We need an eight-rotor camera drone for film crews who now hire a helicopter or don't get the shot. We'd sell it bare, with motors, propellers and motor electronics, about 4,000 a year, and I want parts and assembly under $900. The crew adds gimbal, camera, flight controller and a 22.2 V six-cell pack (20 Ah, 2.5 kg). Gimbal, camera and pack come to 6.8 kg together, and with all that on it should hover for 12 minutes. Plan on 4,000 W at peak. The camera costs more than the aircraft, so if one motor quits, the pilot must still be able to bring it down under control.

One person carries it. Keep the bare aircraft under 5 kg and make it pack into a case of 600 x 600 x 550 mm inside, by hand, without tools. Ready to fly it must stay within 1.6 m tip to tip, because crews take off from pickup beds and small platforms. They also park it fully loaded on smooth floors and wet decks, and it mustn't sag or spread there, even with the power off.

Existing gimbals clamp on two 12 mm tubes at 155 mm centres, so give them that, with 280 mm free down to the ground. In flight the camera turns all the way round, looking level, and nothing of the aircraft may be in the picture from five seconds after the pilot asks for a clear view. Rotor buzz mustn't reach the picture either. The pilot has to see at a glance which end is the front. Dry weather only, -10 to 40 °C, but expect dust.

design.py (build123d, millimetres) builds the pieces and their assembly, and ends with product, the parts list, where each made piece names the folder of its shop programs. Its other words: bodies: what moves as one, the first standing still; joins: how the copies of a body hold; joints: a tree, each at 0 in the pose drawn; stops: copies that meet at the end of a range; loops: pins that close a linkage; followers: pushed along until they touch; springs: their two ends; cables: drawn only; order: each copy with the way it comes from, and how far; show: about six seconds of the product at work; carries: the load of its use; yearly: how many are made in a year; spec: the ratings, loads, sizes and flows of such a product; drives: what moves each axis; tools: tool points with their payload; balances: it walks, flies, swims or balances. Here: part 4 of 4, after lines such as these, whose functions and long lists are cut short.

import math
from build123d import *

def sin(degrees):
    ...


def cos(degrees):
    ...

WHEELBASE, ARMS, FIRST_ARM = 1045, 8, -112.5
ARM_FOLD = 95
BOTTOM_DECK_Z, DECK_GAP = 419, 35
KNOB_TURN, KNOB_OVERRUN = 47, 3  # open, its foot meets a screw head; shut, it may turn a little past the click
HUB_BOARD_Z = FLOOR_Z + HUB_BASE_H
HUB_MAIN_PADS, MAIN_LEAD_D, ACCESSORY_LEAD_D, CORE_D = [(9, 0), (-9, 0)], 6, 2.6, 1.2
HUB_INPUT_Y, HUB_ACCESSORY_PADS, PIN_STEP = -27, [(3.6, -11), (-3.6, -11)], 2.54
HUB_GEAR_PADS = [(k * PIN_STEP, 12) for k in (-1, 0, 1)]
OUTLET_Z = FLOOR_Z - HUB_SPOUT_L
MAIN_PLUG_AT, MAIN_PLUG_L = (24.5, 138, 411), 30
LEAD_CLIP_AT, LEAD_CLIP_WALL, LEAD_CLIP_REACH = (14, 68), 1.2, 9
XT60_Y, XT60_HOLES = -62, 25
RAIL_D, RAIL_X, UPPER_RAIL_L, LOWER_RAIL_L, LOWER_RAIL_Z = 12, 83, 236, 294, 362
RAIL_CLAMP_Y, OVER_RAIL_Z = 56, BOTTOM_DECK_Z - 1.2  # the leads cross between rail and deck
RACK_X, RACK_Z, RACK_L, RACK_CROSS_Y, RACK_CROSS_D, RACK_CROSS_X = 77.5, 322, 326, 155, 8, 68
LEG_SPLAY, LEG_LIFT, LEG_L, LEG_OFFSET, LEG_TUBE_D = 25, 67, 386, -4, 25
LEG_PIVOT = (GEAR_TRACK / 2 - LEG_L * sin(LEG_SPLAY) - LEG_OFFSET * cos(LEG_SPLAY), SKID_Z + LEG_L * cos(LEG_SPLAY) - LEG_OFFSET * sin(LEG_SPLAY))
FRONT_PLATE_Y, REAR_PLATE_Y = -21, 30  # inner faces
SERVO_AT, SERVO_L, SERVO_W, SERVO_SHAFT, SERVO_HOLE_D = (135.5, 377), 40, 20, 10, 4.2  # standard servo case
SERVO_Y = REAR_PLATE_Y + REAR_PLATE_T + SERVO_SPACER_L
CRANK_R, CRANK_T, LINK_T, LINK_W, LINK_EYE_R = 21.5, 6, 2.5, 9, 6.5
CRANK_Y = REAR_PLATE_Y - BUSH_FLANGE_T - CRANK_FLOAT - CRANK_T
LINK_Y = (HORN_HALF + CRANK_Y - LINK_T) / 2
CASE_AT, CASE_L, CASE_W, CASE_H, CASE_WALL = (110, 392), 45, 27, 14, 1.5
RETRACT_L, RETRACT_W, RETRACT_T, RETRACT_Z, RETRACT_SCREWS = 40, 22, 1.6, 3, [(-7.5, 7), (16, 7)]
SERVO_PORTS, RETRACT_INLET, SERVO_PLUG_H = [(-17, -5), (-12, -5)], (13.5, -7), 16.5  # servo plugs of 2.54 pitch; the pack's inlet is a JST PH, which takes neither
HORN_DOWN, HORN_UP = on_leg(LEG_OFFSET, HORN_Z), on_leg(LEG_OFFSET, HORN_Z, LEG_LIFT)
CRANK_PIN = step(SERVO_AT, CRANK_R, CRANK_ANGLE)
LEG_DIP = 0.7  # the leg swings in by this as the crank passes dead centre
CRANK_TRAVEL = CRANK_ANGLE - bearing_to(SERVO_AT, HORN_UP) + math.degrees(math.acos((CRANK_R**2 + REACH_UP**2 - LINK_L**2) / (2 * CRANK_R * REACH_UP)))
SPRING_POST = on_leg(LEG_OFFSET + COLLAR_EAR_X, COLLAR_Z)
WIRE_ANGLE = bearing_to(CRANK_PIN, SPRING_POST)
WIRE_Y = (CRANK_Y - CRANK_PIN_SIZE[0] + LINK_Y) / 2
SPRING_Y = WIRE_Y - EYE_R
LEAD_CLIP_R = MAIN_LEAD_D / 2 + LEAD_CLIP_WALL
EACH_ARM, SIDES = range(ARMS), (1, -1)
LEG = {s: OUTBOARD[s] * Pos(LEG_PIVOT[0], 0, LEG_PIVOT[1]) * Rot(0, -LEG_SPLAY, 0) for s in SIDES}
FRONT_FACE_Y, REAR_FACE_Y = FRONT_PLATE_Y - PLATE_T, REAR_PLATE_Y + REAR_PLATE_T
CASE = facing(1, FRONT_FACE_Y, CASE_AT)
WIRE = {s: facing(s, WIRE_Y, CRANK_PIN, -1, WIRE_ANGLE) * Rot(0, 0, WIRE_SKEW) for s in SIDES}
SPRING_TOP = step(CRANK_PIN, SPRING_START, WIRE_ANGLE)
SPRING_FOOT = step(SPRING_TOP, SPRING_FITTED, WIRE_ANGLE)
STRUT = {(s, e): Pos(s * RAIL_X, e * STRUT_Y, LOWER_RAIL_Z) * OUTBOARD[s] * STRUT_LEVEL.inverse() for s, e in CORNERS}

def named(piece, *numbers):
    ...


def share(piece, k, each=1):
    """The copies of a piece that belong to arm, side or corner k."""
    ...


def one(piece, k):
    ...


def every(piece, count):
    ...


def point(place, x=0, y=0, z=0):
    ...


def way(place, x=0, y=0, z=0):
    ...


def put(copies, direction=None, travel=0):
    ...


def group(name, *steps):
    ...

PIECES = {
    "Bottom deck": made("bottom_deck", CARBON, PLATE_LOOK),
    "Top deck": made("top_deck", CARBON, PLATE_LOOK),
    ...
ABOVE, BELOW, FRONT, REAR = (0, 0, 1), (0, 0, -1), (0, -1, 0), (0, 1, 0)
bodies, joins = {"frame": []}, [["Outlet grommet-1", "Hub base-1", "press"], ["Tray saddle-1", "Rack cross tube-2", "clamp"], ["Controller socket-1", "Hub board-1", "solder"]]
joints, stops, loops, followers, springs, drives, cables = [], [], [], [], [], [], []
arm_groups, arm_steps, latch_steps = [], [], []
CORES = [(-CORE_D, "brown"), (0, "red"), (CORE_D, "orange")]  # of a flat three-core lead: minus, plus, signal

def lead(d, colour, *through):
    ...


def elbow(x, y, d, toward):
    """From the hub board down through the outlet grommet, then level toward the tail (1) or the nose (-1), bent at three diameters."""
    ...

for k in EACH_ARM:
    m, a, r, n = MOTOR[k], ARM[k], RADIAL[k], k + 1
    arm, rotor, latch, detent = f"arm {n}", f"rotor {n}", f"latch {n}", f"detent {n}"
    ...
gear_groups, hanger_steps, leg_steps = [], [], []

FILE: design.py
for k, s in enumerate(SIDES):
    side = "left" if s > 0 else "right"
    leg, crank, link, wire = (f"{side} {part}" for part in ("leg", "servo", "link", "spring wire"))
    at = lambda p, y=0: [s * p[0], y, p[1]]
    axis, outboard, down_leg = [0, -s, 0], (s, 0, 0), way(LEG[s], z=-1)
    socket, leg_tube, skid, tee, block, lower, upper, rack = (one(p, k) for p in ("Leg socket", "Leg tube", "Skid tube", "Skid tee", "Housing block", "Lower rail", "Upper rail", "Rack rail"))
    halves, hangers, struts, dampers, ends, tee_screws = (share(p, k, 2) for p in ("Collar half", "Hanger", "Rack strut", "Skid damper", "Skid cap", "Tee screw"))
    hanger_screws, strut_screws, sleeve = share("Hanger screw", k, 4), share("Strut screw", k, 4), one("Wire sleeve", k)
    deck_clamps, rack_clamps, tray_clamp, corners = share("Rail clamp", k, 2), share("Rail clamp", k + 2, 2), one("Rail clamp", 8 + k), share("Corner clamp", k, 2)
    upper_caps, lower_caps, rack_caps = (share("Rail cap", k + 2 * level, 2) for level in range(3))
    bodies[leg] = [socket, leg_tube, skid, tee, *halves, *dampers, *ends, *share("Collar nut", k, 2), *tee_screws, *[one(p, k) for p in ("Leg pin", "Leg clamp screw", "Spring post", "Post washer", "Post screw", "Collar screw")]]
    bodies[crank] = [one(p, k) for p in ("Servo output", "Crank", "Crank washer", "Crank screw", "Crank pin", "Stop screw")]
    bodies[link], bodies[wire] = [one("Link", k)], [one("Spring wire", k), sleeve, one("Leg spring", k)]
    joints += [
        {"name": crank, "type": "hinge", "on": "frame", "moves": crank, "at": at(SERVO_AT, CRANK_Y), "axis": [0, s, 0], "range": [0, int(CRANK_TRAVEL)], "lifted": True},
        {"name": link, "type": "hinge", "on": crank, "moves": link, "at": at(CRANK_PIN, LINK_Y + LINK_T / 2), "axis": axis},
        {"name": leg, "type": "hinge", "on": "frame", "moves": leg, "at": at(LEG_PIVOT), "axis": axis, "range": [-LEG_DIP, LEG_LIFT], "lifted": True},
        {"name": wire, "type": "hinge", "on": crank, "moves": wire, "at": at(CRANK_PIN, WIRE_Y), "axis": axis}]
    stops.append({"joint": crank, "at": 0, "between": [one("Link", k), one("Stop screw", k)]})
    loops += [{"between": [link, leg], "at": at(HORN_DOWN, LINK_Y + LINK_T / 2), "axis": axis},
              {"between": [wire, leg], "type": "slot", "at": at(SPRING_POST, SPRING_Y), "axis": axis, "along": [s * cos(WIRE_ANGLE), 0, sin(WIRE_ANGLE)]}]
    springs.append({"copy": one("Leg spring", k), "from": [wire, at(SPRING_TOP, SPRING_Y)], "to": [leg, at(SPRING_FOOT, SPRING_Y)]})
    drives.append({"joint": crank, "by": [one("Servo case", k), one("Servo output", k)], "rated": 2, "peak": 2.5, "speed": 30})
    joins += [[socket, leg_tube, "clamp"], [skid, tee, "glue"], [leg_tube, tee, "glue"], *[[c, leg_tube, "clamp"] for c in halves], *[[c, skid, "press"] for c in dampers + ends],
              [one("Crank bush", k), one("Rear plate", k), "press"], [sleeve, one("Spring wire", k), "crimp"],
              *[[c, upper, "clamp"] for c in deck_clamps], *[[c, rack, "clamp"] for c in [*rack_clamps, tray_clamp, *corners]],
              *[[c, one("Rack cross tube", e), "glue"] for e, c in enumerate(corners)], *[[c, rail, "press"] for caps, rail in ((upper_caps, upper), (lower_caps, lower), (rack_caps, rack)) for c in caps]]

    def both_ends(pair, travel):
        return put(pair[0], FRONT, travel), put(pair[1], REAR, travel)

    front_plate = one("Front plate", k)
    if s > 0:
        gear_groups.append(group("board plate", put("Retract case-1"), put("Retract board-1", REAR, 6), put(every("Board washer", 2), REAR, 3), put(front_plate, REAR, 5), put(every("Case screw", 2), FRONT, 18), put(every("Case nut", 2), REAR, 5)))
    gear_groups += [
        group(f"{side} servo plate", put(one("Rear plate", k)), put(one("Crank bush", k), FRONT, 10), put(one("Pivot sleeve", k), FRONT, 5), put(block, FRONT, 5), put(share("Rear plate screw", k, 3), REAR, 16),
              put(share("Servo spacer", k, 4), REAR, 5), put([one("Servo case", k), one("Servo output", k)], REAR, 16), put(share("Servo eyelet", k, 4), REAR, 32), put(share("Servo screw", k, 4), REAR, 44),
              put(one("Crank", k), FRONT, 12), put(one("Crank washer", k), FRONT, 13), put(one("Crank screw", k), FRONT, 19), put(one("Stop screw", k), FRONT, 8)),
        group(f"{side} socket", put(socket), put(one("Link", k), REAR, 5), put(one("Leg pin", k), REAR, 12)),
        group(f"{side} wire", put(one("Spring wire", k)), put(sleeve, way(WIRE[s], y=-1), 4)),
        group(f"{side} housing", put(f"@{side} servo plate"), put(f"@{side} socket", FRONT, 48), put(f"@{side} wire", FRONT, 45), put(one("Crank pin", k), FRONT, 52), put("@board plate" if s > 0 else front_plate, FRONT, 6),
              put(share("Housing screw", k, 2), FRONT, 10), put([upper, lower], FRONT, 200), put(one("Block screw", k), (-s, 0, 0), 24), put(one("Block nut", k), outboard, 8), *both_ends(deck_clamps, 75)),
        group(f"{side} front hanger", put(struts[0]), put(hangers[0], ABOVE, 25)),
        group(f"{side} rear hanger", put(struts[1]), put(hangers[1], ABOVE, 25)),
        group(f"{side} rack rail", put(rack), put(tray_clamp, REAR, 140), *both_ends(rack_clamps, 70), *both_ends(corners, 25), *both_ends(rack_caps, 10)),
        group(f"{side} whole leg", put(tee), put(skid, FRONT, 270), *both_ends(dampers, 24), *both_ends(ends, 11), put(leg_tube, way(LEG[s], z=1), 28), put(tee_screws[0], way(LEG[s], y=-1), 8), put(tee_screws[1], way(LEG[s], y=1), 8),
              *both_ends(halves, 16), put(one("Spring post", k), REAR, 12), put(one("Post washer", k), REAR, 3), put([one("Post screw", k), one("Collar screw", k)], REAR, 37), put(share("Collar nut", k, 2), FRONT, 10))]
    hanger_steps += [*both_ends([f"@{side} front hanger", f"@{side} rear hanger"], 65), put(hanger_screws, (-s, 0, 0), 24), put(strut_screws, way(STRUT[s, 1], z=1), 22),
                     put([upper_caps[0], lower_caps[0]], FRONT, 10), put([upper_caps[1], lower_caps[1]], REAR, 10)]
    leg_steps += [put(f"@{side} whole leg", down_leg, 35), put(one("Leg clamp screw", k), way(LEG[s], y=-1), 14), put(one("Leg spring", k), REAR, 12)]

    servo_end = SERVO_AT[0] + SERVO_SHAFT
    (px, py, pz), lane = point(CASE, *SERVO_PORTS[k], RETRACT_Z + RETRACT_T + SERVO_PLUG_H), RAIL_X + 20 + 5 * k
    loop = [([s * (servo_end + 10), SERVO_Y + 22, 392], ABOVE), ([s * (servo_end - 8), SERVO_Y + 6, 410], (-s, -0.7, 0.1))]
    across = [] if s > 0 else [([x, REAR_FACE_Y + 5, OVER_RAIL_Z], (1, 0, 0)) for x in (-RAIL_X, 0, RAIL_X)]
    ahead = [*[([lane, y, 414.5], FRONT) for y in (REAR_PLATE_Y - 4, FRONT_FACE_Y - 8)], ([px, py - 8, pz + 10], BELOW)]
    for d, colour in CORES:
        lead(CORE_D, colour, ("frame", [s * servo_end, SERVO_Y + 24 - s * d, SERVO_AT[1]], outboard), *[("frame", [x + d, y - s * d, z], heading) for (x, y, z), heading in loop + across + ahead],
             ("frame", [px, py, pz - d * PIN_STEP / CORE_D], REAR))
    colour, (x, y), (u, v) = "red" if s > 0 else "black", HUB_MAIN_PADS[k], HUB_ACCESSORY_PADS[k]
    lead(MAIN_LEAD_D, colour, *elbow(x, y, MAIN_LEAD_D, 1), *[("frame", [s * LEAD_CLIP_AT[0], LEAD_CLIP_AT[1] + along, BOTTOM_DECK_Z - LEAD_CLIP_R], REAR) for along in (-6, 6)],
         ("frame", [s * MAIN_PLUG_AT[0], *MAIN_PLUG_AT[1:]], REAR))
    lead(ACCESSORY_LEAD_D, colour, *elbow(u, v, ACCESSORY_LEAD_D, -1), ("frame", [u, XT60_Y + 8, BOTTOM_DECK_Z - 4], FRONT))
plus, minus, signal = HUB_GEAR_PADS
for (x, y), (d, colour) in zip((minus, plus, signal), CORES):
    lead(CORE_D, colour, ("frame", [x, y, HUB_BOARD_Z], BELOW), ("frame", [x, y, OUTLET_Z - 1], BELOW), ("frame", [14, y + d, 409], (1, -0.2, 0)), ("frame", [45, -12 + d, 415], (1, -1, 0.1)),
         ("frame", [RAIL_X, -36 + d, OVER_RAIL_Z], (1, 0, 0)), ("frame", [CASE_AT[0] + 8 + d, -46, 408], (0.4, -0.3, -1)),
         *[("frame", point(CASE, RETRACT_INLET[0] + d, RETRACT_INLET[1], CASE_H + out), REAR) for out in (2, -CASE_WALL)])

order = [
    group("hub", put("Hub board-1"), put([*every("Arm socket", ARMS), *every("Arm fuse", ARMS), "Controller socket-1"], ABOVE, 5)),
    group("deck", put("Bottom deck-1"), put(every("Hinge bracket", ARMS) + every("Pillar", 8), ABOVE, 5), put(every("Bottom deck screw", 40), BELOW, 9), put("Hub base-1", ABOVE, 8), put("@hub", ABOVE, 5),
          put("Hub cover-1", ABOVE, 18), put(every("Hub screw", 4), BELOW, 19), put("Outlet grommet-1", BELOW, 9), put("Accessory socket-1", BELOW, 5), put(every("Accessory screw", 2), ABOVE, 9),
          put(every("Lead clip", 2), BELOW, 5), put(every("Lead clip screw", 2), BELOW, 12), put(every("Lead clip nut", 2), ABOVE, 8)),
    *gear_groups,
    group("rack", put("@left rack rail"), put("Rack cross tube-1", (-1, 0, 0), 12), put("Rack cross tube-2", (-1, 0, 0), 12), put("Tray saddle-1", (-1, 0, 0), 80), put("@right rack rail", (-1, 0, 0), 12),
          put(every("Corner screw", 4), ABOVE, 15), put("Saddle screw-1", REAR, 10), put(["Battery tray-1", *every("Damper plate", 4)], ABOVE, 5), put(["Tray screw-1", *named("Clamp screw", *range(5, 11)), *named("Clamp seat screw", *range(5, 11))], ABOVE, 17),
          put(every("Rack damper", 4), BELOW, 8), put(every("Damper spacer", 4), ABOVE, 21)),
    put("@left housing"), put("Cross tube-1", (-1, 0, 0), 35), put("@right housing", (-1, 0, 0), 35), put(every("Cross tube screw", 2), FRONT, 32), *hanger_steps,
    put("@rack", BELOW, 20), put(every("Damper screw", 4), ABOVE, 32), put(every("Damper washer", 4), BELOW, 9), put(every("Damper nut", 4), BELOW, 8),
    put("@deck", ABOVE, 15), put(every("Clamp screw", 4) + every("Clamp seat screw", 4), ABOVE, 17), put(["Red battery plug-1", "Black battery plug-1"], REAR, 20),
    *leg_steps, *arm_groups, *arm_steps,
    put("Top deck-1", ABOVE, 10), put(every("Top deck screw", 36), ABOVE, 9), put("Lid-1", ABOVE, 5), put(every("Lid screw", 4), ABOVE, 10),
    *latch_steps, put(every("Knob screw", ARMS), ABOVE, 26)]


def all_eight(joint, value):
    return {joint.format(k + 1): value for k in EACH_ARM}


product = {
    "name": "Folding-arm camera octocopter",
    "yearly": 4000,
    "pieces": PIECES,
    "bodies": bodies,
    "joins": joins,
    "joints": joints,
    "stops": stops,
    "loops": loops,
    "followers": followers,
    "springs": springs,
    "drives": drives,
    "cables": cables,
    "order": order,
    "balances": True,
    "tools": [{"on": "Rack rail-1", "at": [0, 0, RACK_Z], "payload_kg": 6.8}],  # gimbal and camera on the rails and the pack on the tray, taken at one point
    "carries": [{"on": every("Rack rail", 2), "newtons": 67}],
    "show": [
        {"move": {**all_eight("rotor {}", 1080), "left servo": int(CRANK_TRAVEL), "right servo": int(CRANK_TRAVEL)}, "seconds": 2, "steady": True},
        {"move": {**all_eight("rotor {}", 1890), "left servo": 0, "right servo": 0}, "seconds": 1.5, "steady": True},
        {"move": {**all_eight("blade {}a", -90), **all_eight("blade {}b", 90), **all_eight("latch {}", KNOB_TURN)}, "seconds": 1},
        {"move": all_eight("arm {}", ARM_FOLD), "seconds": 1.5}],
    "spec": {"grams": 4700, "volts": 22.2, "watts": 4000},  # the pieces' mass; the leads add 300 g
}
